**Hand-over after visit: hand-cranked swing-up trailer jack with a braked castor wheel**

The customer builds inland boat and utility trailers and wants a jack wheel that their dealers bolt to the side of the tongue. One person uses it to lift the coupler off the tow ball, push the trailer about on hard ground, and park it. For towing, the leg swings up level. They expect 10,000 a year.

**Fits to**
- Box tongues 51, 76 and 102 mm high, without drilling them. M10 bolts pass above and below the tongue, through the dealers' existing clamp bars, which have holes 145 mm apart.
- Winch posts and boxes stand on the tongue, so nothing above its top may reach over it while the jack is worked.

**Has to do**
- Carry 8 kN at any height, with the wheel pointing any way.
- At least 225 mm of lift. Wound in, it must let the tongue's middle down to 400 mm above the ground.
- At most 150 N on the crank at full load. The height must stay put when the hand lets go.
- Lock both upright and level. One hand releases it, with no more than 100 N.
- Stowed, nothing hangs more than 225 mm below the tongue's middle.
- Wheel at least 130 mm across and 80 mm wide, for gravel and gaps in boards.
- A foot brake that stays on by itself and holds 600 N of pull at the ground (a 1.2 t trailer on a 5 % slope) for at most 300 N on the foot. Steeper ground gets chocks.
- At most 11 kg, since one person holds it up while fitting the bolts.

**Lives in**
Rain and road spray all year, parked outdoors. Owners will grease it once a year.

---

### What the load does once the wheel trails

A castor follows only if its axle trails the leg. I take 55 mm, so 8 kN puts 8 × 55 = 440 N m into the leg. The leg's axis stands 46 mm in front of the pivot face. With the wheel trailing outward, the load therefore pries at the pivot with 8 × 101 = 808 N m.

The third case has the wheel turned along the tongue, the leg wound out and the brake holding 600 N. The ground is then 588 mm below the pivot, which adds 353 N m to the 440. The lock must hold 793 N m.

### Cranking beside the tongue

A crank on top of the screw needs no gears. But the leg's axis is only 66 mm from the tongue's face, so a 30 mm grip could circle at 51 mm at most. The screw needs about 15 N m, which means 300 N on the hand, twice the limit.

I turn the crank's shaft level instead and drive the screw through two equal mitre gears. The crank then sweeps a plane parallel to the tongue, and its shaft ends 23 mm short of the tongue's face. The radius is 160 mm. A 200 mm crank would be lighter to turn, but when stowed it could hang 200 + 15 + 25 = 240 mm below the middle of a 51 mm tongue.

### A thread that stays where it is left

The screw is Tr18 x 4 in C45. Its lead angle is atan(4 / (π × 16)) = 4.5°, below the 5.9° friction angle of a greased thread at 0.1, so it needs no ratchet. A two-start thread would halve the 63.5 turns of full travel, but at 9° it would run back.

At a friction of 0.15 the screw takes 8000 × 8 mm × tan 13.4° = 15.2 N m. With a tenth lost in gears and bushes, the hand gives 17 N m, or 106 N. A ball thrust bearing above the screw's collar carries the load into a support in the outer tube.

### Two tubes and a solid spigot

The outer tube is 57 x 2.7 and the inner 50.8 x 3, both S355, with 0.8 mm of play. At full travel they still overlap by 167 mm, so the 440 N m becomes a pair of forces of about 2.6 kN. A key in the outer tube runs in a milled keyway and keeps the leg from turning with the screw.

The castor turns on a solid 30 mm spigot in two bushes 70 mm apart. Bending there is 440 N m / 2637 mm³ = 167 MPa when lifting. The braked pull of 600 N, 201 mm below the middle of the lower bush, adds 46 MPa. A ball bearing takes the weight. At a friction of 0.08, turning the loaded castor then needs about 280 N sideways at the axle, before the tread's scrub. A plain thrust washer would add 12 N m and make that 500 N.

### Swinging on a disc, locking on a square

The bracket turns on a 66 mm disc. The disc is 5.5 mm thick and the bracket 5, so the four M8 pivot bolts can be tight without binding it. A 74 mm washer holds the bracket back. The prying moment pulls on its lower edge with roughly 808 / 0.082 = 10 kN, and there a gusset ties the bracket to the tube.

Four holes in the mounting plate stand on a 74 mm square about the pivot, so the same two pins lock the leg upright and level. One pin would take 793 / 0.0523 = 15 kN and press on the 5 mm plate with 300 MPa, close to the yield of S355. Two pins halve that. They are the legs of one bent 10 mm rod, which is also the handle. A pull of 12 mm draws them 2 mm clear of the plate. The two springs then push back with 2 × 1.4 N/mm × 27.6 mm = 77 N.

When the lock snaps home, each spring throws 1.4 / 2 × (27.6² − 15.6²) = 363 N mm at the stop pin on its leg. Against the bare bracket the blow would take an estimated third of the pin's shear strength, which is high for a shock, and if the pins broke, the lock could slip out. So a 3 mm rubber buffer lies under each pin, with a washer that spreads the load. It gives an estimated 1 mm, which leaves 2 × 363 / 1 = 0.7 kN, a fifteenth of the pin's 11.24 kN.

### A wide wheel that carries its brake track

The wheel is 150 mm across and 90 wide, moulded in PA6-GF30 with cored pockets. It runs on an 18 mm steel sleeve in three PTFE-lined bushes, each 25 mm long, at 8000 / (18 × 75) = 5.9 MPa. A plain hub would need grease, which would come out beside the brake's track. The sleeve is needed: a bare M12 bolt would see 114 N m on its thread core, about 1200 MPa. The sleeve sees 260 MPa even if it takes all of it.

A brake block on the tread would press on mud and grit. I put a flat track inside the wheel's side and press a rubber ring against it. The pedal's two ramps climb a cam plate, which pushes the shoe in through two pins in the fork's leg. Of the 1.2 mm stroke, 0.5 takes up play and 0.7 squeezes the rubber, with an estimated 2.3 kN. At a friction of 0.6 and a radius of 47 mm, that holds 2300 × 0.6 × 47 / 75 = 865 N at the ground. At the end of the stroke the ramps stand on a flat, so the brake stays on.

### Shapes that suit 10,000 a year

This volume pays for dies and moulds.
- **Drawn:** mounting plate, fork and pedal come from sheet of one thickness, with rounded edges and holes made after forming.
- **Bent or blanked:** the bracket has open corners so that it can be bent. Washers, disc, shoe, gusset and brace are flat blanks.
- **Sintered:** gears and lift nut have all their steps and slots along the pressing axis.
- **Headed and rolled:** the screw's thread is rolled on a 15.7 mm blank.
- **Turned:** spigot, swivel housing, screw support and sleeve.
- **Moulded:** wheel, grip and cap, with draft. The wheel's bore is reamed for its bushes.

Exposed steel is zinc plated, apart from the bought shims and circlip. The welded groups are plated before any bearing or plastic goes in.

Thrust bearings (51101 and 51106), bushes, spring pins, circlip, grease nipples and fasteners are bought in standard sizes.

### Building it up

1. Weld gusset, bracket and key to the outer tube, and spigot and brace to the fork. Plate both.
2. Press the bushes into the wheel. Stack washers, wheel and shoe on the sleeve and bolt it into the fork. Add push pins, shims, cam plate, pedal, bush and nut. The shims set the lining 0.4 mm free.
3. Run the nut onto the screw, fit the stop washer and pin, and stake nut and swivel housing into the inner tube. Add the castor with its ball bearing, then its set screw, and put the thrust bearing on the screw.
4. Stake the screw support into the outer tube, press in the bushes and slide the leg in from below.
5. Drive the screw's cross pin in through the upper grease hole. Fit gears, crank, nipples, cap and grip.
6. Add pivot washer, glue in the buffers with their washers, add springs, loop and stop pins, then bolts, disc, plate, backing washer and nuts.

### Check against the brief

- **8 kN, any height and direction:** to be tested. The sections worked above stay below yield. Fork, bracket, pivot washer, welds and the parked wheel's creep have still to be worked out.
- **Tongues and clamp bars:** met. M10 bolts leave 52, 78 and 103 mm between rows, in columns 145 mm apart.
- **Clear above the tongue:** met, by 23 mm.
- **Lift:** met, 254 mm, with a stop at each end.
- **Tongue's middle wound in:** met, 334 to 359 mm.
- **Crank force:** met with a greased thread, about 117 N including tube friction at full extension.
- **Height stays put:** to be tested with fresh grease and vibration. It holds while thread friction is above 0.08, and I count on 0.1. If it creeps, the crank needs a ratchet or brake.
- **Lock at both ends:** met in position, as the square of holes takes both pins upright and level. Its strength stays open, as the next line says.
- **Pushing the trailer about:** missed with the leg wound out, where a caught wheel may overload lock and pivot.
- **Release within 100 N:** to be tested. The springs take 77 N, and with the leg level its weight adds friction on the pins unless the other hand lifts it. Above 23 N of friction, the springs must be softer.
- **Stowed depth:** met, 200 mm at worst.
- **Wheel:** met, 150 x 90 mm.
- **Brake:** to be tested. I expect 865 N for about 260 N on a greased pedal; a dry one would need nearer 500 N and miss. For 600 N the lining needs a friction of 0.42, also in rain, and its push fades as the rubber sets. Both must be worked out, and the lining changed if they fall short.
- **Mass:** missed, at an estimated 11.7 kg. The swivel's bearings, the large brake shoe and the wheel's many spokes cost the difference. A 230 mm lift would shorten tubes and screw by 24 mm and save 24 × 8.7 g = 0.2 kg; the rest, and whatever the stronger lock and pivot add, must come out of fork, spigot, brake shoe and a wheel nearer the 130 x 80 mm asked, with their stresses worked out anew.
- **Weather and yearly grease:** missed at the brake ramps and the swivel's ball bearing, otherwise to be tested. The cap covers the gears, two nipples feed gears, bearing and thread, and the wheel's lined bushes need no grease. The brake ramps have no nipple, so they must come apart for fresh grease. A drilled axle bolt with a nipple must feed them. Its strength, and a path that keeps grease off the lining, have to be worked out. The swivel's bearing has no nipple either, only a skirt with a 1 mm gap, and needs a grease feed too.

Some weak spots stay open. The lock and pivot have little reserve for dragging a loaded wheel over rough ground, so the leg should be wound in first. But a leg that gives way drops the tongue, so here the jack misses what pushing a trailer about asks of it: pivot washer, bracket, disc and mounting plate must be thickened to hold a caught wheel with the leg wound out, at a load still to be worked out, and the tube moved outward, since the pivot bolts' heads nearly touch it now. Forcing the crank at a stop loads the gears first, so their teeth must be worked out for it. The wheel's deep, slender mould cores need good cooling, and damp nylon may loosen its bushes, which the hub's washers then keep in; the press fit has to be settled for wet nylon. The wheel can reach 64 mm past the tongue's face and the pedal 23 mm, so the user must turn them away first, and swing the leg up to the side on which the pedal hangs outward.

The model that follows doesn't have these changes yet, and all three hold up its release:
- stronger lock and pivot
- grease feed to the brake ramps and the swivel's bearing
- mass down to 11 kg

design.py (build123d, millimetres) builds the pieces and their assembly, and ends with product, the parts list, where each made piece names the folder of its shop programs. Its other words: bodies: what moves as one, the first standing still; joins: how the copies of a body hold; joints: a tree, each at 0 in the pose drawn; stops: copies that meet at the end of a range; couples: gears, screws, belts and cables; followers: pushed along until they touch; springs: their two ends; order: each copy with the way it comes from, and how far; show: about six seconds of the product at work; stands: false if it is held, hung or bolted down; mounted: what a wall, door or bench holds; pushed: stays until it is moved on; bends: pressed aside as the other moves; carries: the load of its use; yearly: how many are made in a year; spec: the ratings, loads, sizes and flows of such a product; turn: leaves its place by turning. Part 1 of 2:

FILE: design.py
"""Swing-up trailer jack for 8 kN: side crank, twin lock pins and a wide braked castor."""

from math import acos, cos, pi, radians, sin, sqrt, tan

from build123d import *


# Heights over the floor with the leg wound in, and distances before and behind the leg's axis
AXLE_Z, FORK_Z, OUTER_Z, PIVOT_Z, CRANK_Z = 75, 176.5, 192, 334, 672
TRAIL, PAD_Y = 55, 46
TRAVEL = 254

# Mounting plate: holes for 3/8 in or M10 bolts round tongues 2, 3 and 4 in high
PLATE_W, PLATE_H, PLATE_CORNER, PLATE_BEND, RIM_H = 188, 152, 12, 4, 14
PLATE_T = BRACKET_T = 5
PAD_W, PAD_H, PAD_CORNER, PAD_DRAFT = 120, 15, 24, 20
MOUNT_HOLE, MOUNT_X, MOUNT_ROWS = 10.5, 72.5, (56.5, -5.7, -31.1, -56.5)
PLATE_Y = PAD_Y + PLATE_T + PAD_H

# Swivel bracket and pivot
BRACKET_W, BRACKET_BEND, RIB_H = 112, 4, 15
SADDLE_H, SADDLE_CORNER, GUIDE_H, GUIDE_EDGE = 39, 6, 50, 25
BRACKET_FLAT = BRACKET_W - 2 * (BRACKET_T + BRACKET_BEND)
KEEPER_D, KEEPER_T, PIVOT_BOLT_R = 74, 6, 24
DISC_D, DISC_T, PIVOT_HOLE, BOLT_HOLE, NECK_SLOT, KEYHOLE = 66, 5.5, 66.6, 8.5, 9, 22
BACKING_D, GUSSET_W, GUSSET_H, PLATE_LOCK_HOLE = 90, 60, 26, 11

# Lock loop: its legs stand on a square about the pivot
LOOP_D, LOCK_X, LOCK_HOLE, LOOP_LEG, LOOP_SPLAY, LOOP_SLANT, LOOP_BEND, LOOP_BOW = 10, 37, 10.5, 69, 30, 26, 15, 10
LOCK_IN, PULL = 10, 12
LOOP_PIN_D, LOOP_PIN_L, LOOP_WASHER_T = 4, 18, 2  # ISO 8752 spring pins take the blow when the lock snaps home
LOOP_PIN_TURN = 45  # they point at the pivot, so that their holes lie on the neutral axis of the loaded legs
LOOP_BUFFER_D, LOOP_BUFFER_BORE, LOOP_BUFFER_T = 20, 12, 3  # softens the blow, under a washer that spreads it
LOOP_PIN_Z = BRACKET_T + LOOP_BUFFER_T + LOOP_WASHER_T
SPRING_D, SPRING_WIRE, SPRING_COILS, SPRING_FREE = 13, 1.2, 9, 44
GUARD_D, GUARD_WALL, GUARD_Z = 15, 0.6, LOOP_PIN_Z + LOOP_PIN_D + LOOP_WASHER_T
GUARD_L = GUIDE_H - BRACKET_T - GUARD_Z - PULL - 0.1
SPRING_Z = GUARD_Z + GUARD_WALL
SPRING_L = GUIDE_H - BRACKET_T - SPRING_Z

# Tubes and cap
OUTER_D, OUTER_WALL, OUTER_L = 57, 2.7, 510
INNER_D, INNER_WALL = 50.8, 3
OUTER_BORE, INNER_BORE = OUTER_D - 2 * OUTER_WALL, INNER_D - 2 * INNER_WALL
TUBE_PLAY = 0.3  # of what is staked in a raw bore
BEAD_W, BEAD_DEPTH, BEAD_ARC, INDENT_FLANK = 6, 1.5, 68, 0.75
DIMPLES, DIMPLE_D, DIMPLE_DEPTH, DIMPLE_FLANK = 4, 8, 2, 15
KEY_Z, KEY_L, KEY_W, KEY_H, KEY_SLOT, KEY_CLEAR = 222, 24, 6, 8, 6.2, 0.5
KEYWAY_W, KEYWAY_DEPTH, KEYWAY_Z = 6.5, 2, KEY_Z - KEY_L / 2 - 2
KEY_Y = INNER_D / 2 - KEYWAY_DEPTH + KEY_CLEAR  # more than the tubes' play, so that they bear and the key doesn't
CAP_T = 3
CAP_SKIRT, CAP_WALL, CAP_GRIP = 12, 2, 0.7  # two soft rings are squeezed into the bore
CAP_TAB_W, CAP_TAB_L = 20, 10

# Crank and grip
ROD_D, CRANK_R, CRANK_ARM_Y = 11.9, 160, 58
CRANK_BEND, CRANK_TAIL = 18, 43
GRIP_L, GRIP_D, GRIP_END_D, GRIP_RECESS_D, GRIP_RECESS = 84, 30, 27, 17, 6
GRIP_BORE, GRIP_WALL, GRIP_RIB, GRIP_RIBS, GRIP_MOUTH, GRIP_TAP = 12.2, 2.5, 2, 6, 2, 20
GRIP_Y = CRANK_ARM_Y + CRANK_BEND - GRIP_MOUTH - 3.8  # the grip's ribs bear against the bend
ROD_END = GRIP_Y + GRIP_L - GRIP_RECESS + 0.5

# Mitre gears, their pins and bushes
MODULE, TEETH, PRESSURE_ANGLE, FACE, BACKLASH = 3, 11, 25, 8, 0.3
GEAR_BACK, HUB_D, GEAR_BORE = 22.5, 21, 12.1
PIN_D, PIN_L, PIN_SLOT = 4, 18, 5  # the pin's free ends are 4.6 across
PIN_AT = GEAR_BACK - PIN_SLOT / 2
BUSH_BORE, BUSH_D, BUSH_L, BUSH_FLANGE, BUSH_T = 12, 14, 9, 20, 1
CRANK_BUSH_D, CRANK_BUSH_L, CRANK_BUSH_FLANGE, CRANK_BUSH_T, SPOT_D = 18, 8, 24, 3, 25
WASHER_T, SHIM_T, GEAR_PLAY, CRANK_PLAY = 2.5, 0.5, 0.1, 0.3
SPOT_Y = GEAR_BACK + SHIM_T + GEAR_PLAY + CRANK_BUSH_L - CRANK_BUSH_T
CRANK_WASHER_Y = SPOT_Y + CRANK_BUSH_T + CRANK_PLAY
CRANK_PIN_Y = CRANK_WASHER_Y + WASHER_T + PIN_D / 2

# Thrust ball bearings: bore, outside, height, bore of the housing washer, corner radius, ball, balls
SCREW_BEARING = 12, 26, 9, 13, 0.3, 4.762, 11  # 51101
SWIVEL_BEARING = 30, 47, 11, 32, 0.6, 6.35, 17  # 51106
BEARING_BORE, _, BEARING_H = SCREW_BEARING[:3]
SWIVEL_BORE, SWIVEL_OD, SWIVEL_H = SWIVEL_BEARING[:3]

# Lead screw Tr18 x 4 with its support and nut
SUPPORT_D, SUPPORT_T = OUTER_BORE - TUBE_PLAY, 12
SCREW_D, LEAD, JOURNAL_D, COLLAR_D, COLLAR_T, SCREW_NECK, SCREW_TIP = 18, 4, 11.95, 24, 6, 6, 16
SEAT_L, STOP_PIN_D, STOP_PIN_L = 4, 6, 30
SCREW_BLANK = SCREW_D - LEAD / 2 - 0.3  # rolls to a pitch diameter within 15.64 to 15.91, ISO 2903 7e
NUT_D, NUT_L, NUT_FLANGE, NUT_RECESS_D = INNER_BORE - TUBE_PLAY, 36, 6, 20
NUT_POCKET_Z, POCKET_D, POCKET_DEPTH, GREASE_WAY_W, GREASE_WAY_H = 20, 7.8, 3, 6, 3
SUPPORT_Z = CRANK_Z - GEAR_BACK - WASHER_T - BUSH_T - SUPPORT_T / 2
COLLAR_Z = SUPPORT_Z - SUPPORT_T / 2 - BEARING_H
NUT_Z = COLLAR_Z - COLLAR_T
JOURNAL_L = CRANK_Z - 10 - COLLAR_Z
THREAD_END = COLLAR_T + NUT_L + TRAVEL
STOP_PIN_AT = THREAD_END + WASHER_T + STOP_PIN_D / 2
NIPPLE_D, NIPPLE_ZS = 8, (CRANK_Z - PIN_AT, COLLAR_Z + 2)  # M8 x 1; one for the gears, one for bearing and thread

# Swivel, with heights over the fork's top
THRUST_T, SKIRT_GAP = 2.5, 1
SPIGOT_D, FOOT_D, SPIGOT_FOOT, GROOVE_Z, GROOVE_W, GROOVE_D = 29.95, 32, 23, 72, 6.5, 25
SWIVEL_BUSH_D, SWIVEL_BUSH_L, SWIVEL_SPAN = 34, 20, 70
HOUSING_D, HOUSING_SHOULDER, WAIST_Z, WAIST_D, SET_SCREW_D, SET_SCREW_L = INNER_BORE - TUBE_PLAY, 6, 50, 40, 8, 12
RACE_Z, RACE_ROOM = THRUST_T + SWIVEL_H, SWIVEL_OD + 1
SPIGOT_L = RACE_Z + SWIVEL_SPAN + SWIVEL_BUSH_L + 2

# Castor
INNER_Z = FORK_Z + RACE_Z + HOUSING_SHOULDER
INNER_L = NUT_Z - NUT_FLANGE - INNER_Z
FORK_W, FORK_T, FORK_FRONT, FORK_RAKE, FORK_EDGE, FORK_CORNER, FORK_EYE = 108, 5, 32.5, 30, 12, 15, 17.5
FORK_BACK, FORK_LIP, BRACE_Z, BRACE_T, BRACE_GAP = 38, 22, 15, 4, 0.2
FORK_DROP = FORK_Z - AXLE_Z
WHEEL_D, WHEEL_W, WHEEL_CROWN, TREAD_RIBS, TREAD_GAP, TREAD_DEPTH = 150, 90, 0.7, 40, 5, 1.2
WHEEL_HUB_L, WHEEL_BORE, WHEEL_WALL, WEB_T, WHEEL_RINGS, SPOKE_T = 91.8, 20, 3.2, 4, (30, 54), 3.5
WHEEL_BUSH_BORE, WHEEL_BUSH_L, WHEEL_BUSH_XS = 18, 25, (45, 18.5, -8)  # pressed into the reamed bore
RIM_T = 4.5  # of the outer ring and the spokes under it
AXLE_D, AXLE_HOLE, SLEEVE_D, SLEEVE_L = 12, 12.6, 17.95, FORK_W - 2 * FORK_T
HUB_WASHER_D, HUB_WASHER_T, HUB_X, CLIP_GROOVE_D, CLIP_GROOVE_W = 34, 3, 34, 17, 1.3  # for a DIN 471 circlip
CLIP_X = HUB_X + 0.3 + HUB_WASHER_T  # leaves the nylon hub room to swell

# Wheel brake
CAM_D, CAM_T, CAM_BEND, TAIL_L, TAIL_W, TAIL_ANGLE = 39, 3, 4.5, 47, 9, 25
CAM_GAP, CAM_HOLE, PEG_R, PEG_D, PEG_L, PEG_SLOT = 2.5, 16.4, 14, 4, 8, 4.6
CAM_R, LIFT, RAMP_W, RAMP_ARC, RAMP_FLANK, WINDOW_R = 12, 1.3, 3, 36, 35, 16  # the ramps rise at 10 degrees
PUSH_R, PUSH_D, PUSH_L, PUSH_HOLE = 12, 5, 10, 5.3
SHOE_D, SHOE_T, SLEEVE_HOLE, SLOT_PLAY = 102, 5, 18.4, 0.6
FRICTION_W, FRICTION_T, FRICTION_PLAY, TRACK_T = 8, 5, 0.4, 3
PEDAL_L, PEDAL_T, PEDAL_TILT, PEDAL_ROCK, PEDAL_FLARE, PEDAL_BEND, PEDAL_BLEND = 96, 2, 24, 48, 14, 2, 4
CUP_D, CUP_H, ARM_Z, ARM_TOP, ARM_BOTTOM, ARM_SLOPE, ARM_RISE = 39, 9, 7, 9.5, 18, 6, 17
TREAD_Z, TREAD_X, LIP_Z = 29, 22, 13
BRAKE_BUSH_D, BRAKE_FLANGE_D, BRAKE_FLANGE_T, BRAKE_FILLET, BRAKE_SHIMS = 16, 22, 2, 0.3, 2
CAM_X, BRAKE_BUSH_X = FORK_W / 2 + CAM_GAP, FORK_W / 2 + BRAKE_SHIMS * SHIM_T
SHOE_X, PEDAL_X = CAM_X - PUSH_L, CAM_X + CAM_T + 0.1
BRAKE_BUSH_L, CAM_SLIDE = PEDAL_X + PEDAL_T - BRAKE_BUSH_X, CAM_X - BRAKE_BUSH_X
TRACK_X = SHOE_X - SHOE_T - FRICTION_T - FRICTION_PLAY
TAB_H = CAM_T + PUSH_L + SHOE_T - 0.5
CAM_TURN, PUSH_TURN, RAMP_TOP = -TAIL_ANGLE - PEDAL_TILT, PEDAL_ROCK - PEDAL_TILT, PEDAL_ROCK - RAMP_ARC

UP = (Align.CENTER, Align.CENTER, Align.MIN)
DOWN = (Align.CENTER, Align.CENTER, Align.MAX)


def ring(outside, bore, height):
    with BuildPart() as part:
        Cylinder(outside / 2, height, align=UP)
        Hole(bore / 2)
    return part.part


def turned(*profile):
    """A solid about z from (radius, z) points."""
    with BuildPart() as part:
        with BuildSketch(Plane.XZ):
            Polygon(*profile, align=None)
        revolve()
    return part.part


def bead(radius):
    """A long indent, pressed inward from this radius on -y."""
    half, flat = BEAD_W / 2, BEAD_W / 2 - INDENT_FLANK
    with BuildPart() as part:
        with BuildSketch(Plane.XZ.rotated((0, 0, -90 - BEAD_ARC / 2))):
            Polygon((radius + 0.5, -half), (radius + 0.5, half), (radius, half), (radius - BEAD_DEPTH, flat),
                    (radius - BEAD_DEPTH, -flat), (radius, -half), align=None)
        revolve(revolution_arc=BEAD_ARC)
    return part.part


def dimple(radius):
    """A round indent, pressed inward from this radius on +y."""
    with BuildPart() as part:
        with BuildSketch(Plane.XZ.offset(-radius - 0.1)):
            Circle(DIMPLE_D / 2)
        extrude(amount=DIMPLE_DEPTH + 0.1, taper=DIMPLE_FLANK)
    return part.part


def plate_form(inset, height=30):
    """All that lies in front of the plate's back (inset 0) or of its face (inset PLATE_T)."""
    with BuildPart() as form:
        with BuildSketch(Plane.XY.offset(inset)):
            RectangleRounded(PLATE_W - 2 * inset, PLATE_H - 2 * inset, PLATE_CORNER - inset)
        extrude(amount=height - inset)
        fillet(form.edges().group_by(Axis.Z)[0], PLATE_BEND + PLATE_T - inset)
        shrink = (PLATE_T - inset) * tan(radians(45 - PAD_DRAFT / 2))
        with BuildSketch(Plane.XY.offset(inset)):
            RectangleRounded(PAD_W - 2 * shrink, PAD_W - 2 * shrink, PAD_CORNER - shrink)
        extrude(amount=PAD_H, taper=PAD_DRAFT, mode=Mode.SUBTRACT)
        floor = form.faces().filter_by(Axis.Z).sort_by(Axis.Z)
        fillet(floor[0].inner_wires()[0].edges(), PLATE_BEND + PLATE_T - inset)
        fillet(form.faces().filter_by(Axis.Z).sort_by(Axis.Z)[1].edges(), PLATE_BEND + inset)
    return form.part


MOUNT_HOLES = [(x, y) for x in (-MOUNT_X, MOUNT_X) for y in MOUNT_ROWS]
LOCK_HOLES = GridLocations(2 * LOCK_X, 2 * LOCK_X, 2, 2)
PIVOT_BOLTS = PolarLocations(PIVOT_BOLT_R, 4)


def make_mounting_plate():
    with BuildPart() as plate:
        add(plate_form(0))
        add(plate_form(PLATE_T), mode=Mode.SUBTRACT)
        with BuildSketch(Plane.XY.offset(RIM_H)):
            Rectangle(2 * PLATE_W, 2 * PLATE_H)
            Rectangle(PAD_W + 10, PAD_W + 10, mode=Mode.SUBTRACT)
        extrude(amount=30, mode=Mode.SUBTRACT)
        with Locations(MOUNT_HOLES):
            Hole(MOUNT_HOLE / 2)
        with LOCK_HOLES:
            Hole(PLATE_LOCK_HOLE / 2)
        with PIVOT_BOLTS:
            Hole(BOLT_HOLE / 2)
    return plate.part


def make_swivel_bracket():
    half, mid = (BRACKET_W - BRACKET_T) / 2, BRACKET_T / 2
    flanges = [(-half, SADDLE_H), (-half, mid), (half, mid), (half, GUIDE_H - mid), (GUIDE_EDGE, GUIDE_H - mid)]
    ribs = [(-half, RIB_H), (-half, mid), (half, mid), (half, RIB_H)]
    with BuildPart() as bracket:
        for plane, path in ((Plane.YZ, flanges), (Plane.XZ, ribs)):
            with BuildSketch(plane):
                with BuildLine():
                    FilletPolyline(*path, radius=BRACKET_BEND + mid)
                trace(line_width=BRACKET_T)
            extrude(amount=BRACKET_FLAT / 2, both=True)
        fillet([e for e in bracket.edges().filter_by(Axis.Y) if abs(e.center().Z - SADDLE_H) < 0.01], SADDLE_CORNER)
        with BuildSketch(Plane.XZ):  # saddles for the outer tube
            with Locations((0, PAD_Y + GUIDE_H / 2)):
                SlotCenterToCenter(GUIDE_H, OUTER_D, rotation=90)
        extrude(amount=BRACKET_W, both=True, mode=Mode.SUBTRACT)
        Cylinder(PIVOT_HOLE / 2, BRACKET_T, align=UP, mode=Mode.SUBTRACT)
        with Locations((-LOCK_X, LOCK_X), (LOCK_X, LOCK_X)):
            Hole(LOCK_HOLE / 2)
    return bracket.part


def make_pivot_washer():
    with BuildPart() as washer:
        with BuildSketch():
            Circle(KEEPER_D / 2)
            # The heads of DIN 603 M8 bolts pass the middle from behind, and their square necks slide out along the slots
            Circle(KEYHOLE / 2, mode=Mode.SUBTRACT)
            for turn in (0, 90):
                RectangleRounded(2 * PIVOT_BOLT_R + NECK_SLOT, NECK_SLOT, 0.8, rotation=turn, mode=Mode.SUBTRACT)
        extrude(amount=KEEPER_T)
    return washer.part


def bolted_disc(d, thickness):
    with BuildPart() as disc:
        Cylinder(d / 2, thickness, align=UP)
        with PIVOT_BOLTS:
            Hole(BOLT_HOLE / 2)
    return disc.part


def make_pivot_disc():  # thicker than the bracket, which turns on it
    return bolted_disc(DISC_D, DISC_T)


def make_backing_washer():  # spreads the bolts' pull over the plate's raised centre
    return bolted_disc(BACKING_D, PLATE_T)


def make_gusset():  # ties the bracket to the tube where the pivot washer holds it back; a torch reaches its horns
    with BuildPart() as gusset:
        with BuildSketch():
            with Locations((0, PAD_Y - BRACKET_T)):
                Rectangle(GUSSET_W, GUSSET_H, align=(Align.CENTER, Align.MAX))
            Circle(OUTER_D / 2, mode=Mode.SUBTRACT)
        extrude(amount=BRACKET_T)
    return gusset.part


def loop_path():
    with BuildLine() as path:
        Line((LOCK_X, -LOCK_IN), (LOCK_X, LOOP_LEG - LOCK_IN))
        knee = JernArc((LOCK_X, LOOP_LEG - LOCK_IN), (0, 1), LOOP_BEND, -LOOP_SPLAY)
        slant = PolarLine(knee @ 1, LOOP_SLANT, 90 - LOOP_SPLAY)
        corner = JernArc(slant @ 1, slant % 1, LOOP_BEND, LOOP_SPLAY + 90 - LOOP_BOW)
        mirror(about=Plane.YZ)
        x, z = (corner @ 1).X, (corner @ 1).Y
        RadiusArc((-x, z), (x, z), x / sin(radians(LOOP_BOW)))
    return Plane.XZ * path.wire()


LOOP_PINS = [Pos(side * LOCK_X, 0, LOOP_PIN_Z + LOOP_PIN_D / 2) * Rot(-90, side * LOOP_PIN_TURN, 0) for side in (-1, 1)]


def make_lock_loop():
    with BuildPart() as loop:
        with BuildSketch(Plane.XY.offset(-LOCK_IN)):
            with Locations((LOCK_X, 0)):
                Circle(LOOP_D / 2)
        sweep(path=loop_path())
        chamfer(loop.edges().group_by(Axis.Z)[0], 1)
        with Locations(LOOP_PINS):
            Hole(LOOP_PIN_D / 2, LOOP_D)
    return loop.part


def make_loop_buffer():  # rubber under the loop's stop pin
    return ring(LOOP_BUFFER_D, LOOP_BUFFER_BORE, LOOP_BUFFER_T)


def make_lock_spring():
    return ring(SPRING_D, SPRING_D - 2 * SPRING_WIRE, SPRING_L)


def guard_form(inset, height=30):
    with BuildPart() as form:
        with Locations((0, 0, inset)):
            Cylinder(GUARD_D / 2 - inset, height - inset, align=UP)
        fillet(form.edges().group_by(Axis.Z)[0], 2 * GUARD_WALL - inset)
    return form.part


def make_spring_guard():  # a cup that seats the spring and ends the pull before it closes
    with BuildPart() as guard:
        add(guard_form(0, GUARD_L))
        add(guard_form(GUARD_WALL), mode=Mode.SUBTRACT)
        Hole(LOCK_HOLE / 2)
    return guard.part


def outer_tube_blank():
    with BuildPart() as tube:
        add(ring(OUTER_D, OUTER_BORE, OUTER_L))
        with Locations((0, 0, CRANK_Z - OUTER_Z)), PolarLocations(0, 2), Locations(rear(OUTER_D / 2, 0)):  # seats of the crank's bushes
            CounterBoreHole(CRANK_BUSH_D / 2, SPOT_D / 2, OUTER_D / 2 - SPOT_Y, OUTER_D / 2)
        with Locations([rear(0, z - OUTER_Z) for z in NIPPLE_ZS]):  # a hollow punch takes the screw's pin in through the upper one
            Cylinder(NIPPLE_D / 2, OUTER_D, align=UP, mode=Mode.SUBTRACT)
        with BuildSketch(Plane.XZ), Locations((0, KEY_Z - OUTER_Z)):  # for the key
            SlotCenterToCenter(KEY_L, KEY_SLOT, rotation=90)
        extrude(amount=-OUTER_D, mode=Mode.SUBTRACT)
    return tube.part


def make_outer_tube():
    with BuildPart() as tube:
        add(outer_tube_blank())
        with Locations((0, 0, SUPPORT_Z - OUTER_Z)), PolarLocations(0, 2):  # beads that hold the support
            add(bead(OUTER_BORE / 2))
            add(bead(OUTER_D / 2), mode=Mode.SUBTRACT)
    return tube.part


def make_key():  # keeps the leg from turning with the screw
    with BuildPart() as key:
        Box(KEY_W, KEY_H, KEY_L)
    return key.part

def make_cap():
    skirt, crest = (OUTER_BORE + 0.08) / 2, (OUTER_BORE + CAP_GRIP) / 2
    rings = [point for z in (-9, -4) for point in ((skirt, z - 2), (crest, z - 0.3), (crest, z + 0.3), (skirt, z + 1))]
    with BuildPart() as cap:
        add(turned((0, CAP_T), (0, 0), (skirt - CAP_WALL, 0), (skirt - CAP_WALL + 0.2, -CAP_SKIRT), (skirt - 0.3, -CAP_SKIRT),
                   *rings, (skirt, 0), (OUTER_D / 2, 0), (OUTER_D / 2 - 0.1, CAP_T)))
        fillet(cap.edges().group_by(Axis.Z)[-1], CAP_T / 2)
        fillet(cap.edges().filter_by(GeomType.CIRCLE).filter_by_position(Axis.Z, 0, 0).sort_by(SortBy.RADIUS)[0], 0.6)
        with BuildSketch(), Locations((0, OUTER_D / 2)):  # a tab to peel it off by
            RectangleRounded(CAP_TAB_W, 2 * CAP_TAB_L, CAP_TAB_W / 4)
        extrude(amount=CAP_WALL, taper=2)
    return cap.part


def make_screw_support():
    with BuildPart() as support:
        add(ring(SUPPORT_D, BUSH_D, SUPPORT_T))
        chamfer(support.edges().group_by(Axis.Z)[-1].sort_by(SortBy.RADIUS)[0], BUSH_T)  # clears the bend of the bush's flange
        r, z = OUTER_BORE / 2, SUPPORT_T / 2
        add(turned((r, z - BEAD_W / 2), (r, z + BEAD_W / 2), (r - BEAD_DEPTH, z + BEAD_W / 2 - INDENT_FLANK),
                   (r - BEAD_DEPTH, z - BEAD_W / 2 + INDENT_FLANK)), mode=Mode.SUBTRACT)
    return support.part


SCREW_HOLES = [(PIN_D, CRANK_Z - PIN_AT - COLLAR_Z), (STOP_PIN_D, -STOP_PIN_AT)]  # size, height

def make_lead_screw():  # the collar's top is at z = 0
    journal, seat, collar, blank, major = JOURNAL_D / 2, BEARING_BORE / 2, COLLAR_D / 2, SCREW_BLANK / 2, SCREW_D / 2
    neck, tip = -COLLAR_T - SCREW_NECK, -THREAD_END - SCREW_TIP
    with BuildPart() as screw:
        add(turned((0, JOURNAL_L), (0, tip), (seat - 1, tip), (seat, tip + 1), (seat, -THREAD_END), (major, -THREAD_END),
                   (major, neck), (blank, neck), (blank, -COLLAR_T), (collar, -COLLAR_T), (collar, 0), (seat, 0), (seat, SEAT_L),
                   (journal, SEAT_L + 1), (journal, JOURNAL_L - 1), (journal - 1, JOURNAL_L)))
        for d, z in SCREW_HOLES:
            with Locations(Location((0, 0, z), (90, 0, 0))):
                Hole(d / 2)
    return screw.part


def grease_way():
    """A groove across the nut's top, which leads grease under the collar to the thread."""
    with BuildPart() as groove:
        with BuildSketch(Plane.XZ):
            Trapezoid(GREASE_WAY_W, GREASE_WAY_H, 70, rotation=180, align=(Align.CENTER, Align.MIN))
        extrude(amount=INNER_D, both=True)
    return groove.part


def make_lift_nut():  # its top is at z = 0
    body, flange = NUT_D / 2, INNER_D / 2
    with BuildPart() as nut:
        add(turned((NUT_RECESS_D / 2, 0), (NUT_RECESS_D / 2, -SCREW_NECK), (SCREW_D / 2, -SCREW_NECK), (SCREW_D / 2, -NUT_L),
                   (body, -NUT_L), (body, -NUT_FLANGE), (flange, -NUT_FLANGE), (flange, 0)))
        with Locations((0, 0, -NUT_POCKET_Z)), PolarLocations(0, DIMPLES, start_angle=180 / DIMPLES), Locations(Location((0, body, 0), (-90, 0, 0))):
            Cylinder(POCKET_D / 2, POCKET_DEPTH, align=DOWN, mode=Mode.SUBTRACT)
        add(grease_way(), mode=Mode.SUBTRACT)
        with BuildSketch():  # lets the key pass, and lines the pockets up with the tube's keyway
            Rectangle(KEYWAY_W, INNER_D, align=(Align.CENTER, Align.MIN))
            Circle(body, mode=Mode.SUBTRACT)
        extrude(amount=-NUT_FLANGE, mode=Mode.SUBTRACT)
    return nut.part


def inner_tube_blank():
    with BuildPart() as tube:
        add(ring(INNER_D, INNER_BORE, INNER_L))
        with BuildSketch(Plane.XZ.offset(KEYWAY_DEPTH - INNER_D / 2)):  # open at the top, so that the leg slides in and out
            SlotCenterPoint((0, INNER_L), (0, KEYWAY_Z - INNER_Z), KEYWAY_W)
        extrude(amount=-KEYWAY_DEPTH, mode=Mode.SUBTRACT)
        with Locations(Location((0, 0, FORK_Z + GROOVE_Z - INNER_Z), (0, 90, 0))):  # for the set screw
            Cylinder(BOLT_HOLE / 2, INNER_D, align=UP, mode=Mode.SUBTRACT)
    return tube.part


def make_inner_tube():
    with BuildPart() as tube:
        add(inner_tube_blank())
        for z in (NUT_Z - NUT_POCKET_Z, FORK_Z + WAIST_Z):  # dimples in the nut's pockets and the swivel housing's waist
            with Locations((0, 0, z - INNER_Z)), PolarLocations(0, DIMPLES, start_angle=180 / DIMPLES):
                add(dimple(INNER_BORE / 2))
                add(dimple(INNER_D / 2), mode=Mode.SUBTRACT)
    return tube.part


def tooth_gap():
    """The room between two teeth: an involute on the back cone that tapers to the apex."""
    pitch_r = MODULE * TEETH / 2
    cone = pitch_r * sqrt(2)
    base, root = cone * cos(radians(PRESSURE_ANGLE)), cone - 1.25 * MODULE

    def involute(r):
        return tan(acos(base / r)) - acos(base / r)

    def flank(r):
        angle = (pi * MODULE / 2 + BACKLASH) / 2 / cone + involute(r) - involute(cone)
        return Vector(r * sin(angle), cone - r * cos(angle))

    with BuildPart() as gap:
        for size in (0.5, 1.1):
            with BuildSketch(Plane((pitch_r * size, 0, pitch_r * size), x_dir=(0, 1, 0), z_dir=(1, 0, 1))):
                with BuildLine():
                    curve = ThreePointArc([flank(r) * size for r in (base, cone + 0.3 * MODULE, cone + 1.3 * MODULE)])
                    Polyline((0, (cone - root) * size), (0.8 * (curve @ 0).X, (cone - root) * size), curve @ 0)
                    Line(curve @ 1, (0, (curve @ 1).Y))
                    mirror(about=Plane.YZ)
                make_face()
        loft()
    return gap.part


def gear_blank():
    pitch_r, step = MODULE * TEETH / 2, MODULE / sqrt(2)
    toe = 1 - FACE / (pitch_r * sqrt(2))
    tip, root = Vector(pitch_r + step, pitch_r - step), Vector(pitch_r - 1.25 * step, pitch_r + 1.25 * step)
    land = tip * (1 - 0.4 / tip.Y), tip + (-0.2, -0.4), tip + (-0.2, 0.2)  # a flat spares the punch a feather edge
    return [(GEAR_BORE / 2, root.Y * toe), root * toe, tip * toe, *land, root, (HUB_D / 2, root.Y), (HUB_D / 2, GEAR_BACK), (GEAR_BORE / 2, GEAR_BACK)]


def make_mitre_gear():  # the cone's apex is at the origin
    with BuildPart() as gear:
        add(turned(*gear_blank()))
        with PolarLocations(0, TEETH, start_angle=90 / TEETH):
            add(tooth_gap(), mode=Mode.SUBTRACT)
        with BuildSketch(Plane.XY.offset(GEAR_BACK)):  # slot across the hub; the cross pin is driven in through a tooth gap
            Rectangle(PIN_SLOT, 2 * HUB_D)
            Circle(HUB_D / 2, mode=Mode.INTERSECT)
            Rectangle(PIN_SLOT, HUB_D, align=(Align.CENTER, Align.MAX))
        extrude(amount=-PIN_SLOT, mode=Mode.SUBTRACT)
    return gear.part


CRANK_PINS = (PIN_AT, CRANK_PIN_Y, -CRANK_PIN_Y)


def make_crank():
    with BuildPart() as crank:
        with BuildLine(Plane.YZ):
            FilletPolyline((CRANK_TAIL, 0), (-CRANK_ARM_Y, 0), (-CRANK_ARM_Y, -CRANK_R), (-ROD_END, -CRANK_R), radius=CRANK_BEND)
        with BuildSketch(Plane.XZ.offset(-CRANK_TAIL)):
            Circle(ROD_D / 2)
        sweep()
        chamfer(crank.faces().filter_by(Plane.XZ).filter_by(lambda f: not -ROD_END < f.center().Y < CRANK_TAIL).edges(), 0.5)
        with Locations([(0, y, 0) for y in CRANK_PINS]):
            Hole(PIN_D / 2, ROD_D)
        with Locations(Location((0, -ROD_END, -CRANK_R), (90, 0, 0))):  # M8 for the grip's screw
            Cylinder(4, GRIP_TAP, align=DOWN, mode=Mode.SUBTRACT)
            Cylinder(3.4, GRIP_TAP + 4, align=DOWN, mode=Mode.SUBTRACT)
    return crank.part


def make_grip():
    end, floor = GRIP_END_D / 2, GRIP_L - GRIP_RECESS - 3
    mouth = GRIP_BORE / 2 + (GRIP_L - GRIP_RECESS - GRIP_MOUTH) * tan(radians(0.5))
    with BuildPart() as grip:
        with BuildSketch(Plane.XZ):
            with BuildLine():
                for z, way in ((0, -1), (GRIP_L, 1)):  # a barrel, with draft from its middle
                    TangentArc((GRIP_D / 2, GRIP_L / 2), (end, z), tangent=(-tan(radians(0.8)), way))
                Polyline((end, GRIP_L), (GRIP_RECESS_D / 2 + 0.2, GRIP_L), (GRIP_RECESS_D / 2, GRIP_L - GRIP_RECESS),
                         (GRIP_BORE / 2, GRIP_L - GRIP_RECESS), (mouth, GRIP_MOUTH), (end - GRIP_WALL, GRIP_MOUTH), (end - GRIP_WALL + 0.5, 0), (end, 0))
            make_face()
        revolve()
        fillet([grip.edges().filter_by(GeomType.CIRCLE).group_by(Axis.Z)[i].sort_by(SortBy.RADIUS)[-1] for i in (0, -1)], 1)
        with BuildSketch(Plane.XY.offset(GRIP_MOUTH)):  # cored out between ribs that run on the rod
            Circle(end - GRIP_WALL)
            with PolarLocations(0, GRIP_RIBS):
                Rectangle(GRIP_D, GRIP_RIB - 0.6, align=(Align.MIN, Align.CENTER), mode=Mode.SUBTRACT)
            Circle(GRIP_BORE / 2 - 1, mode=Mode.SUBTRACT)
        extrude(amount=floor - GRIP_MOUTH, taper=0.5, mode=Mode.SUBTRACT)
    return grip.part


def make_swivel_spigot():  # the fork's top is at z = 0
    r, foot, groove = SPIGOT_D / 2, FOOT_D / 2, GROOVE_D / 2
    low, high = GROOVE_Z - GROOVE_W / 2, GROOVE_Z + GROOVE_W / 2
    return turned((0, SPIGOT_L), (0, -SPIGOT_FOOT), (foot, -SPIGOT_FOOT), (foot, 0), (r, 0),
                  (r, low), (groove, low), (groove, high), (r, high), (r, SPIGOT_L - 2), (r - 1, SPIGOT_L))


def make_swivel_housing():  # its skirt keeps spray off the bearing; the fork's top is at z = 0
    bore, room, r, head, waist = SWIVEL_BUSH_D / 2, RACE_ROOM / 2, HOUSING_D / 2, INNER_D / 2, WAIST_D / 2
    skirt, shoulder, low, high = THRUST_T + SKIRT_GAP, INNER_Z - FORK_Z, WAIST_Z - POCKET_D / 2, WAIST_Z + POCKET_D / 2
    with BuildPart() as housing:
        add(turned((bore + 0.5, SPIGOT_L), (bore, SPIGOT_L - 1), (bore, RACE_Z + 1), (bore + 0.5, RACE_Z), (room, RACE_Z), (room, skirt),
                   (head, skirt), (head, shoulder), (r, shoulder), (r, low), (waist, low), (waist, high), (r, high), (r, SPIGOT_L - 1), (r - 1, SPIGOT_L)))
        with Locations(Location((0, 0, GROOVE_Z), (0, 90, 0))):  # M8 for the set screw that keeps the castor on
            Cylinder(SET_SCREW_D / 2, INNER_D, align=UP, mode=Mode.SUBTRACT)
    return housing.part


def make_thrust_washer():  # seats the swivel's bearing on the fork
    return ring(INNER_D, SWIVEL_BORE + 0.4, THRUST_T)


def fork_form(inset, depth=130):
    """The drawn shell from which the fork is trimmed: its outside (inset 0) or inside (inset FORK_T)."""
    rake = tan(radians(FORK_RAKE))
    front = FORK_FRONT - inset / cos(radians(FORK_RAKE))
    with BuildPart() as form:
        with BuildSketch(Plane.YZ):
            Polygon((-front - inset * rake, -inset), (-front - depth * rake, -depth), (FORK_BACK - inset, -depth), (FORK_BACK - inset, -inset), align=None)
        extrude(amount=FORK_W / 2 - inset, both=True)
        fillet(form.edges().filter_by(lambda e: -depth + 1 < e.center().Z < -inset - 1), FORK_CORNER - inset)
        fillet(form.faces().sort_by(Axis.Z)[-1].edges(), FORK_EDGE - inset)
    return form.part


def fork_outline():
    """The fork from the side."""
    down, back = Vector(0, -1).rotate(Axis.Z, -FORK_RAKE), Vector(1, 0).rotate(Axis.Z, -FORK_RAKE)
    axle = Vector(-TRAIL, -FORK_DROP)
    lip = Vector(-FORK_FRONT, 0) + down * FORK_LIP
    notch = lip + back * ((axle - lip).dot(back) - FORK_EYE)
    heel = Vector(FORK_BACK - FORK_CORNER, -FORK_LIP)
    with BuildSketch() as outline:
        with BuildLine():
            eye = CenterArc(axle, FORK_EYE, 180 - FORK_RAKE, 170)
            FilletPolyline(eye @ 0, notch, lip - back * 10, radius=FORK_CORNER)
            Polyline(lip - back * 10, (-FORK_FRONT, 10), (FORK_BACK + 10, 10), (FORK_BACK + 10, -FORK_LIP))
            FilletPolyline((FORK_BACK + 10, -FORK_LIP), heel, eye @ 1, radius=FORK_CORNER)
        make_face()
    return outline.sketch


def tab_window():  # for the cam plate's tab
    with BuildSketch() as window:
        with Locations((-TRAIL, -FORK_DROP)), PolarLocations(TAIL_L - (CAM_T + CAM_BEND) / 2, 1, start_angle=90 - TAIL_ANGLE):
            RectangleRounded(CAM_T + CAM_BEND + 3 * SLOT_PLAY, TAIL_W + SLOT_PLAY, 1)
    return window.sketch


PUSH_HOLES = [Vector(-TRAIL, -FORK_DROP) + Vector(r, 0).rotate(Axis.Z, -PUSH_TURN) for r in (-PUSH_R, PUSH_R)]


def make_fork():
    with BuildPart() as fork:
        add(fork_form(0))
        add(fork_form(FORK_T), mode=Mode.SUBTRACT)
        with BuildSketch(Plane.YZ):
            add(fork_outline())
        extrude(amount=FORK_W, both=True, mode=Mode.INTERSECT)
        Cylinder(FOOT_D / 2 + BRACE_GAP, 2 * FORK_T, mode=Mode.SUBTRACT)  # for the spigot
        with BuildSketch(Plane.YZ), Locations((-TRAIL, -FORK_DROP)):
            Circle(AXLE_HOLE / 2)
        extrude(amount=FORK_W, mode=Mode.SUBTRACT)
        with BuildSketch(Plane.YZ):  # the pedal's leg is tapped M12, so that the bolt clamps both legs to the sleeve
            add(tab_window())
            with Locations((-TRAIL, -FORK_DROP)):
                Circle(AXLE_D / 2)
            with Locations(PUSH_HOLES):
                Circle(PUSH_HOLE / 2)
        extrude(amount=-FORK_W, mode=Mode.SUBTRACT)
    return fork.part


def make_fork_brace():  # boxes in the fork's top, and drains at its corners
    front = FORK_FRONT - FORK_T / cos(radians(FORK_RAKE)) + BRACE_Z * tan(radians(FORK_RAKE)) - BRACE_GAP
    with BuildPart() as brace:
        with BuildSketch() as plan:
            with Locations((0, -front)):
                Rectangle(FORK_W - 2 * (FORK_T + BRACE_GAP), front + FORK_BACK - FORK_T - BRACE_GAP, align=(Align.CENTER, Align.MIN))
            chamfer(plan.vertices(), FORK_CORNER)
            Circle(FOOT_D / 2 + BRACE_GAP, mode=Mode.SUBTRACT)
        extrude(amount=BRACE_T)
    return brace.part


def wheel_pockets(inside, outside, spokes, floor, depth, spoke=SPOKE_T):
    """A ring of cored pockets between spokes; at the rim one spoke stands under each rib."""
    with BuildPart() as pocket:
        with BuildSketch(Plane.XY.offset(floor), mode=Mode.PRIVATE) as cells:
            Circle(outside)
            Circle(inside, mode=Mode.SUBTRACT)
            with PolarLocations(0, spokes):
                Rectangle(WHEEL_D / 2, spoke, align=(Align.MIN, Align.CENTER), mode=Mode.SUBTRACT)
            fillet(cells.vertices(), 1)
        extrude(cells.sketch.faces()[0], depth, taper=-0.5)  # no radius at its floor
    return [place * pocket.part for place in PolarLocations(0, spokes, start_angle=180 / spokes - 180 / TREAD_RIBS)]


def make_wheel():
    r, half, wall, (small, large) = WHEEL_D / 2, WHEEL_W / 2, SPOKE_T / 2, WHEEL_RINGS
    at_hub = wheel_pockets(WHEEL_BORE / 2 + SPOKE_T, small - wall, TREAD_RIBS // 4, WEB_T / 2, half)
    at_rim = wheel_pockets(large - wall + RIM_T, r - TREAD_DEPTH - WHEEL_WALL, TREAD_RIBS, WEB_T / 2, half)
    at_track = wheel_pockets(small + wall, large - wall, TREAD_RIBS // 2, TRACK_X - TRACK_T, -WHEEL_W, RIM_T)  # a spoke under each pair of ribs
    with BuildPart() as wheel:
        add(turned((WHEEL_BORE / 2, 0), (r, 0), (r - WHEEL_CROWN, half), (HUB_WASHER_D / 2 + 5, half),
                   (HUB_WASHER_D / 2, WHEEL_HUB_L / 2), (WHEEL_BORE / 2, WHEEL_HUB_L / 2)))
        with BuildPart(mode=Mode.PRIVATE) as groove:
            for z, sink in ((0, 0), (half, WHEEL_CROWN)):
                with BuildSketch(Plane.XY.offset(z)), Locations((r - TREAD_DEPTH - sink, 0)):
                    Trapezoid(TREAD_GAP + 2 * TREAD_DEPTH + sink / 2, 2 * TREAD_DEPTH, 50, rotation=90, align=(Align.CENTER, Align.MAX))
            loft()
        with PolarLocations(0, TREAD_RIBS, start_angle=180 / TREAD_RIBS):
            add(groove.part, mode=Mode.SUBTRACT)
        add(at_hub + at_rim, mode=Mode.SUBTRACT)
        mirror(about=Plane.XY)
        add(at_track, mode=Mode.SUBTRACT)  # cored from the far side, which leaves the brake a closed track
        with Locations((0, 0, TRACK_X)):  # recess for the brake
            Cone(large - wall, large - wall + 0.3, 10, align=UP, mode=Mode.SUBTRACT)
        with Locations((0, 0, HUB_X)):  # and for the hub's washer
            Cone(HUB_WASHER_D / 2 + 1, HUB_WASHER_D / 2 + 1.3, 10, align=UP, mode=Mode.SUBTRACT)
    return wheel.part


def make_axle_sleeve():  # clamped between the fork's legs
    with BuildPart() as sleeve:
        add(ring(SLEEVE_D, AXLE_HOLE, SLEEVE_L))
        with Locations((0, 0, SLEEVE_L / 2 + CLIP_X)):
            add(ring(2 * SLEEVE_D, CLIP_GROOVE_D, CLIP_GROOVE_W), mode=Mode.SUBTRACT)
    return sleeve.part


def make_friction_washer():  # the shoe's lining
    return ring(SHOE_D, SHOE_D - 2 * FRICTION_W, FRICTION_T)


def make_brake_shoe():  # slides on the sleeve; the cam plate's tab in its notch takes the torque
    with BuildPart() as shoe:
        with BuildSketch():
            Circle(SHOE_D / 2)
            Circle(SLEEVE_HOLE / 2, mode=Mode.SUBTRACT)
            with Locations((0, TAIL_L - CAM_T - 2 * SLOT_PLAY)):
                RectangleRounded(TAIL_W + SLOT_PLAY, SHOE_D / 4, 1, align=(Align.CENTER, Align.MIN), mode=Mode.SUBTRACT)
        extrude(amount=SHOE_T)
    return shoe.part


PEGS = PolarLocations(PEG_R, 2, start_angle=CAM_TURN - 90 + PEDAL_ROCK / 2)


def ramp_windows():
    """Two sectors in which the pedal's ramps lie with the brake off; the ramps climb their radial edges."""
    arc = PEDAL_ROCK + RAMP_TOP + 2
    with BuildSketch() as windows:
        with PolarLocations(0, 2, start_angle=CAM_TURN + RAMP_ARC):
            Polygon((0, 0), Vector(CAM_D, 0).rotate(Axis.Z, -arc), (CAM_D, 0), align=None)
        Circle(CAM_HOLE / 3)
        Circle(WINDOW_R, mode=Mode.INTERSECT)
        fillet(windows.vertices().filter_by(lambda v: Vector(v).length > CAM_R), CAM_T / 2)
    return windows.sketch


def cam_outline(tail):
    """The cam plate from its face, with so much of the tail."""
    with BuildSketch() as outline:
        Circle(CAM_D / 2)
        Rectangle(TAIL_W, tail, align=(Align.CENTER, Align.MIN))
        fillet(outline.vertices().filter_by(lambda v: 0 < v.Y < CAM_D / 2 and abs(v.X) < TAIL_W), 10)
        Circle(CAM_HOLE / 2, mode=Mode.SUBTRACT)
    return outline.sketch


def make_cam_plate():
    with BuildPart() as cam:
        extrude(cam_outline(TAIL_L - CAM_T - CAM_BEND), CAM_T)
        extrude(ramp_windows(), CAM_T, mode=Mode.SUBTRACT)
        with BuildSketch(Plane.YZ):  # the tab that keys it and the shoe to the fork's leg
            with BuildLine():
                FilletPolyline((CAM_D / 2, CAM_T / 2), (TAIL_L - CAM_T / 2, CAM_T / 2), (TAIL_L - CAM_T / 2, CAM_T - TAB_H), radius=CAM_BEND + CAM_T / 2)
            trace(line_width=CAM_T)
        extrude(amount=TAIL_W / 2, both=True)
        with PEGS:  # for the pins that stop the pedal
            Hole(PEG_D / 2)
    return cam.part


def ramp(floor):
    """A helical rise under the pedal's floor; its flat top stands over a push pin with the brake on."""
    steps = [(-2 * RAMP_TOP, -0.1), (-RAMP_TOP, LIFT)] + [(turn, LIFT * (1 - turn / RAMP_ARC)) for turn in range(0, RAMP_ARC + 10, 10)]
    with BuildPart() as rise:
        for turn, height in steps:
            with BuildSketch(Plane.XZ.rotated((0, 0, turn))), Locations((CAM_R, floor - height)):
                Trapezoid(RAMP_W + 2 * PEDAL_T / tan(radians(RAMP_FLANK)), PEDAL_T, RAMP_FLANK, rotation=180, align=(Align.CENTER, Align.MAX))
        loft(ruled=True)
    return rise.part

def pedal_form(inset, height=40):
    """The pressing from which the pedal is trimmed: its outside (inset 0) or inside (inset PEDAL_T)."""
    shrink, reach = inset * tan(radians(45 - PEDAL_FLARE / 2)), PEDAL_L / 2 + 1
    top = ARM_TOP - shrink / cos(radians(ARM_SLOPE))
    bottom = ARM_BOTTOM - shrink / cos(radians(ARM_RISE))
    fall, rise = reach * tan(radians(ARM_SLOPE)), reach * tan(radians(ARM_RISE))
    with BuildPart() as form:
        with BuildSketch(Plane.XY.offset(ARM_Z + inset)):  # the two arms
            Polygon((0, top), (-reach, top - fall), (-reach, rise - bottom), (0, -bottom), (reach, rise - bottom), (reach, top - fall), align=None)
        extrude(amount=height - ARM_Z - inset, taper=-PEDAL_FLARE)
        fillet(form.edges().group_by(Axis.Z)[0].sort_by(SortBy.LENGTH)[2:], PEDAL_BEND + PEDAL_T - inset)
        with BuildSketch(Plane.XY.offset(inset)):  # the cup round the axle's nut
            Circle(CUP_D / 2 - shrink)
        extrude(amount=height - inset, taper=-PEDAL_FLARE)
        fillet(form.edges(Select.NEW).filter_by(lambda e: e.center().Z < height - 1), PEDAL_BLEND + inset)
        fillet(form.edges().group_by(Axis.Z)[0], PEDAL_BEND + PEDAL_T - inset)
        with PolarLocations(0, 2):
            add(ramp(inset))
    return form.part


def peg_slots():
    arc = PEDAL_ROCK - 1.6  # the play of the pins gives the rest
    with BuildSketch() as slots:
        for middle in (90, 270):
            SlotArc(Edge.make_circle(PEG_R, start_angle=middle - arc / 2, end_angle=middle + arc / 2), PEG_SLOT)
    return slots.sketch


def make_brake_pedal():
    end = PEDAL_L / 2
    with BuildPart() as pedal:
        add(pedal_form(0))
        add(pedal_form(PEDAL_T), mode=Mode.SUBTRACT)
        with BuildSketch(Plane.XZ) as plan:  # a tread at each end
            Polygon((-end, -5), (end, -5), (end, TREAD_Z), (TREAD_X + 5, TREAD_Z), (TREAD_X, CUP_H),
                    (-TREAD_X, CUP_H), (-TREAD_X - 5, TREAD_Z), (-end, TREAD_Z), align=None)
            fillet(plan.vertices().group_by(Axis.Y)[1], 8)
            fillet(plan.vertices().group_by(Axis.Y)[-1], 2)
        extrude(amount=CUP_D, both=True, mode=Mode.INTERSECT)
        with Locations((0, 0, LIP_Z)):  # a lip along the lower edge
            Box(2 * PEDAL_L, CUP_D, TREAD_Z, align=(Align.CENTER, Align.MAX, Align.MIN), mode=Mode.SUBTRACT)
        Hole(CAM_HOLE / 2)
        extrude(peg_slots(), CUP_H, mode=Mode.SUBTRACT)
    return pedal.part

def make_brake_bush():  # carries cam plate and pedal; the nut clamps it to the fork's leg, and its flange takes their thrust
    with BuildPart() as bush:
        Cylinder(BRAKE_BUSH_D / 2, BRAKE_BUSH_L, align=DOWN)
        Cylinder(BRAKE_FLANGE_D / 2, BRAKE_FLANGE_T, align=UP)
        fillet(bush.edges().filter_by_position(Axis.Z, 0, 0).sort_by(SortBy.RADIUS)[0], BRAKE_FILLET)
        Hole(AXLE_HOLE / 2)
    return bush.part


# Bought parts


def hexagon(flats, height):
    with BuildPart() as head:
        with BuildSketch():
            RegularPolygon(flats / 2, 6, major_radius=False)
        extrude(amount=height)
        Cone(0.475 * flats + 1.7 * height, 0.475 * flats, height, align=UP, mode=Mode.INTERSECT)
    return head.part


def flange_nut(d, flats, height, flange):
    with BuildPart() as nut:
        add(hexagon(flats, height))
        add(turned((0, 0), (flange / 2, 0), (flange / 2, 0.15 * d), (flats / 2, 0.3 * d), (0, 0.3 * d)))
        Hole(d / 2)
    return nut.part


def make_axle_nut():
    with BuildPart() as nut:
        add(hexagon(18, 10.8))
        Hole(AXLE_D / 2)
    return nut.part


def make_circlip():
    with BuildPart() as clip:
        with BuildSketch():
            with Locations((0, 0.5)):
                Circle(10.4)
            Rectangle(11.6, 13, align=(Align.CENTER, Align.MAX))  # the lugs
            Circle(12.4, mode=Mode.INTERSECT)
            Circle(CLIP_GROOVE_D / 2, mode=Mode.SUBTRACT)
            Rectangle(3.6, 13, align=(Align.CENTER, Align.MAX), mode=Mode.SUBTRACT)
            with Locations((-3.8, -9.7), (3.8, -9.7)):
                Circle(1, mode=Mode.SUBTRACT)
        extrude(amount=1.2)
    return clip.part


def make_set_screw():
    with BuildPart() as screw:
        add(turned((0, SET_SCREW_L), (0, 0), (2.75, 0), (2.75, 4), (4, 4.7), (4, SET_SCREW_L - 0.6), (3.4, SET_SCREW_L)))
        with BuildSketch(Plane.XY.offset(SET_SCREW_L)):
            RegularPolygon(2, 6, major_radius=False)
        extrude(amount=-4, mode=Mode.SUBTRACT)
    return screw.part


def make_push_pin():
    return turned((0, 0), (2, 0), (PUSH_D / 2, 0.5), (PUSH_D / 2, PUSH_L - 0.5), (2, PUSH_L), (0, PUSH_L))


def spring_pin(d, length):
    with BuildPart() as pin:
        Cylinder(d / 2, length)
        chamfer(pin.edges().filter_by(GeomType.CIRCLE), 0.1 * d)
        Hole(0.3 * d)
        Box(0.12 * d, d, length, align=(Align.CENTER, Align.MIN, Align.CENTER), mode=Mode.SUBTRACT)
    return pin.part


def make_carriage_bolt():
    with BuildPart() as bolt:
        with BuildSketch(Plane.XZ):
            with BuildLine():
                RadiusArc((0, 4.5), (10, 0), 13.4)
                Polyline((10, 0), (3.6, 0), (3.6, -8), (4, -8), (4, -29.3), (3.3, -30), (0, -30), (0, 4.5))
            make_face()
        revolve()
        Box(8, 8, 5, align=DOWN)
    return bolt.part


def make_axle_bolt():
    with BuildPart() as bolt:
        Cylinder(6, 130, align=DOWN)
        chamfer(bolt.edges().group_by(Axis.Z)[0], 0.6)
        add(hexagon(18, 7.5))
    return bolt.part


def make_grip_screw():
    with BuildPart() as screw:
        with BuildSketch(Plane.XZ):
            with BuildLine():
                RadiusArc((0, 6), (8, 2.5), 11)
                Polyline((8, 2.5), (8, 0), (4, 0), (4, -15.4), (3.4, -16), (0, -16), (0, 6))
            make_face()
        revolve()
        with BuildSketch(Plane.XY.offset(6)):  # cross recess
            Rectangle(9, 1.8)
            Rectangle(1.8, 9)
        extrude(amount=-3.5, taper=8, mode=Mode.SUBTRACT)
    return screw.part


def make_grease_nipple():
    with BuildPart() as nipple:
        add(turned((0, 10.5), (0, -5.5), (3.4, -5.5), (NIPPLE_D / 2, -4.9), (NIPPLE_D / 2, 3), (3, 3), (2.45, 4.4), (2.45, 5.8), (3.25, 6.8), (3.25, 7.9), (1.6, 10.5)))
        add(hexagon(9, 3))
        with Locations((0, 0, 3)):
            Cylinder(1.25, 10, align=DOWN, mode=Mode.SUBTRACT)
    return nipple.part


def flanged_bush(outside, length, flange, thickness):
    bore, body, end = BUSH_BORE / 2, outside / 2, thickness - length
    return turned((bore, thickness), (bore, end), (body, end), (body, 0), (flange / 2, 0), (flange / 2, thickness))


def thrust_bearing(bore, outside, height, housing_bore, corner, ball, count):
    """Housing washer, caged balls and shaft washer, hanging under z = 0."""
    track, washers = (bore + outside) / 4, []
    for inside, rim in ((housing_bore, outside), (bore, outside - 0.2)):
        with BuildPart() as washer:
            add(ring(rim, inside, (height - 0.55 * ball) / 2))
            fillet(washer.edges().group_by(Axis.Z)[0], corner)
            with Locations((0, 0, height / 2 + 0.02 * ball - 0.02)):
                Torus(track, 0.52 * ball, mode=Mode.SUBTRACT)  # the groove that the balls run in
        washers.append(washer.part)
    with BuildPart() as balls:
        Cylinder(track + 0.58 * ball, 0.35 * ball)  # the cage
        Hole(track - 0.58 * ball)
        with PolarLocations(track, count):
            Sphere(ball / 2)
    return Rot(180, 0, 0) * washers[0], Pos(0, 0, -height / 2) * balls.part, Pos(0, 0, -height) * washers[1]


def front(y, z, x=0):
    return Location((x, y, z), (90, 0, 0))


def rear(y, z):
    return Location((0, y, z), (-90, 0, 0))


def axle(x, turn=0):
    """A place on the axle whose z points to the pedal's side."""
    return Location(Plane((x, -TRAIL, AXLE_Z), x_dir=(0, -1, 0), z_dir=(-1, 0, 0))) * Rot(0, 0, turn)


LOCK_Z = PIVOT_Z + LOCK_X
LEGS = (-LOCK_X, LOCK_X)

if __name__ == "__main__":
    carriage_bolt, pivot_nut = make_carriage_bolt(), flange_nut(8, 13, 8, 17.9)
    loop_buffer, wheel_bush = make_loop_buffer(), ring(WHEEL_BORE, WHEEL_BUSH_BORE, WHEEL_BUSH_L)
    spring, guard, loop_washer, loop_pin = make_lock_spring(), make_spring_guard(), ring(20, 10.5, LOOP_WASHER_T), spring_pin(LOOP_PIN_D, LOOP_PIN_L)
    gear, washer, pin, nipple = make_mitre_gear(), ring(24, 13, WASHER_T), spring_pin(PIN_D, PIN_L), make_grease_nipple()
    crank_bush = flanged_bush(CRANK_BUSH_D, CRANK_BUSH_L, CRANK_BUSH_FLANGE, CRANK_BUSH_T)
    swivel_bush, hub_washer = ring(SWIVEL_BUSH_D, SWIVEL_BORE, SWIVEL_BUSH_L), ring(HUB_WASHER_D, 19, HUB_WASHER_T)
    shim = ring(CRANK_BUSH_D, BUSH_BORE, SHIM_T)
    screw_bearing, swivel_bearing = thrust_bearing(*SCREW_BEARING), thrust_bearing(*SWIVEL_BEARING)
    keeper_y, screw_seat, swivel_seat = PAD_Y - DISC_T, Pos(0, 0, COLLAR_Z + BEARING_H), Pos(0, 0, FORK_Z + RACE_Z)
    assembly = Compound(children=[
        front(PLATE_Y, PIVOT_Z) * make_mounting_plate(),  # Mounting plate-1
        front(PAD_Y, PIVOT_Z) * make_pivot_disc(),  # Pivot disc-1
        front(keeper_y, PIVOT_Z) * make_pivot_washer(),  # Pivot washer-1
        *[front(keeper_y - KEEPER_T, PIVOT_Z) * place * carriage_bolt for place in PIVOT_BOLTS],  # Carriage bolt
        rear(PAD_Y + PLATE_T, PIVOT_Z) * make_backing_washer(),  # Backing washer-1
        *[rear(PAD_Y + 2 * PLATE_T, PIVOT_Z) * place * pivot_nut for place in PIVOT_BOLTS],  # Pivot nut
        front(PAD_Y, PIVOT_Z) * make_swivel_bracket(),  # Swivel bracket-1
        Pos(0, 0, PIVOT_Z - BRACKET_FLAT / 2) * make_gusset(),  # Gusset-1
        front(PAD_Y, LOCK_Z) * make_lock_loop(),  # Lock loop-1
        *[front(PAD_Y - SPRING_Z, LOCK_Z, x) * spring for x in LEGS],  # Lock spring
        *[front(PAD_Y - GUARD_Z, LOCK_Z, x) * guard for x in LEGS],  # Spring guard
        *[front(PAD_Y - GUARD_Z + LOOP_WASHER_T, LOCK_Z, x) * loop_washer for x in LEGS],  # Loop washer
        *[front(PAD_Y - BRACKET_T, LOCK_Z, x) * loop_buffer for x in LEGS],  # Loop buffer
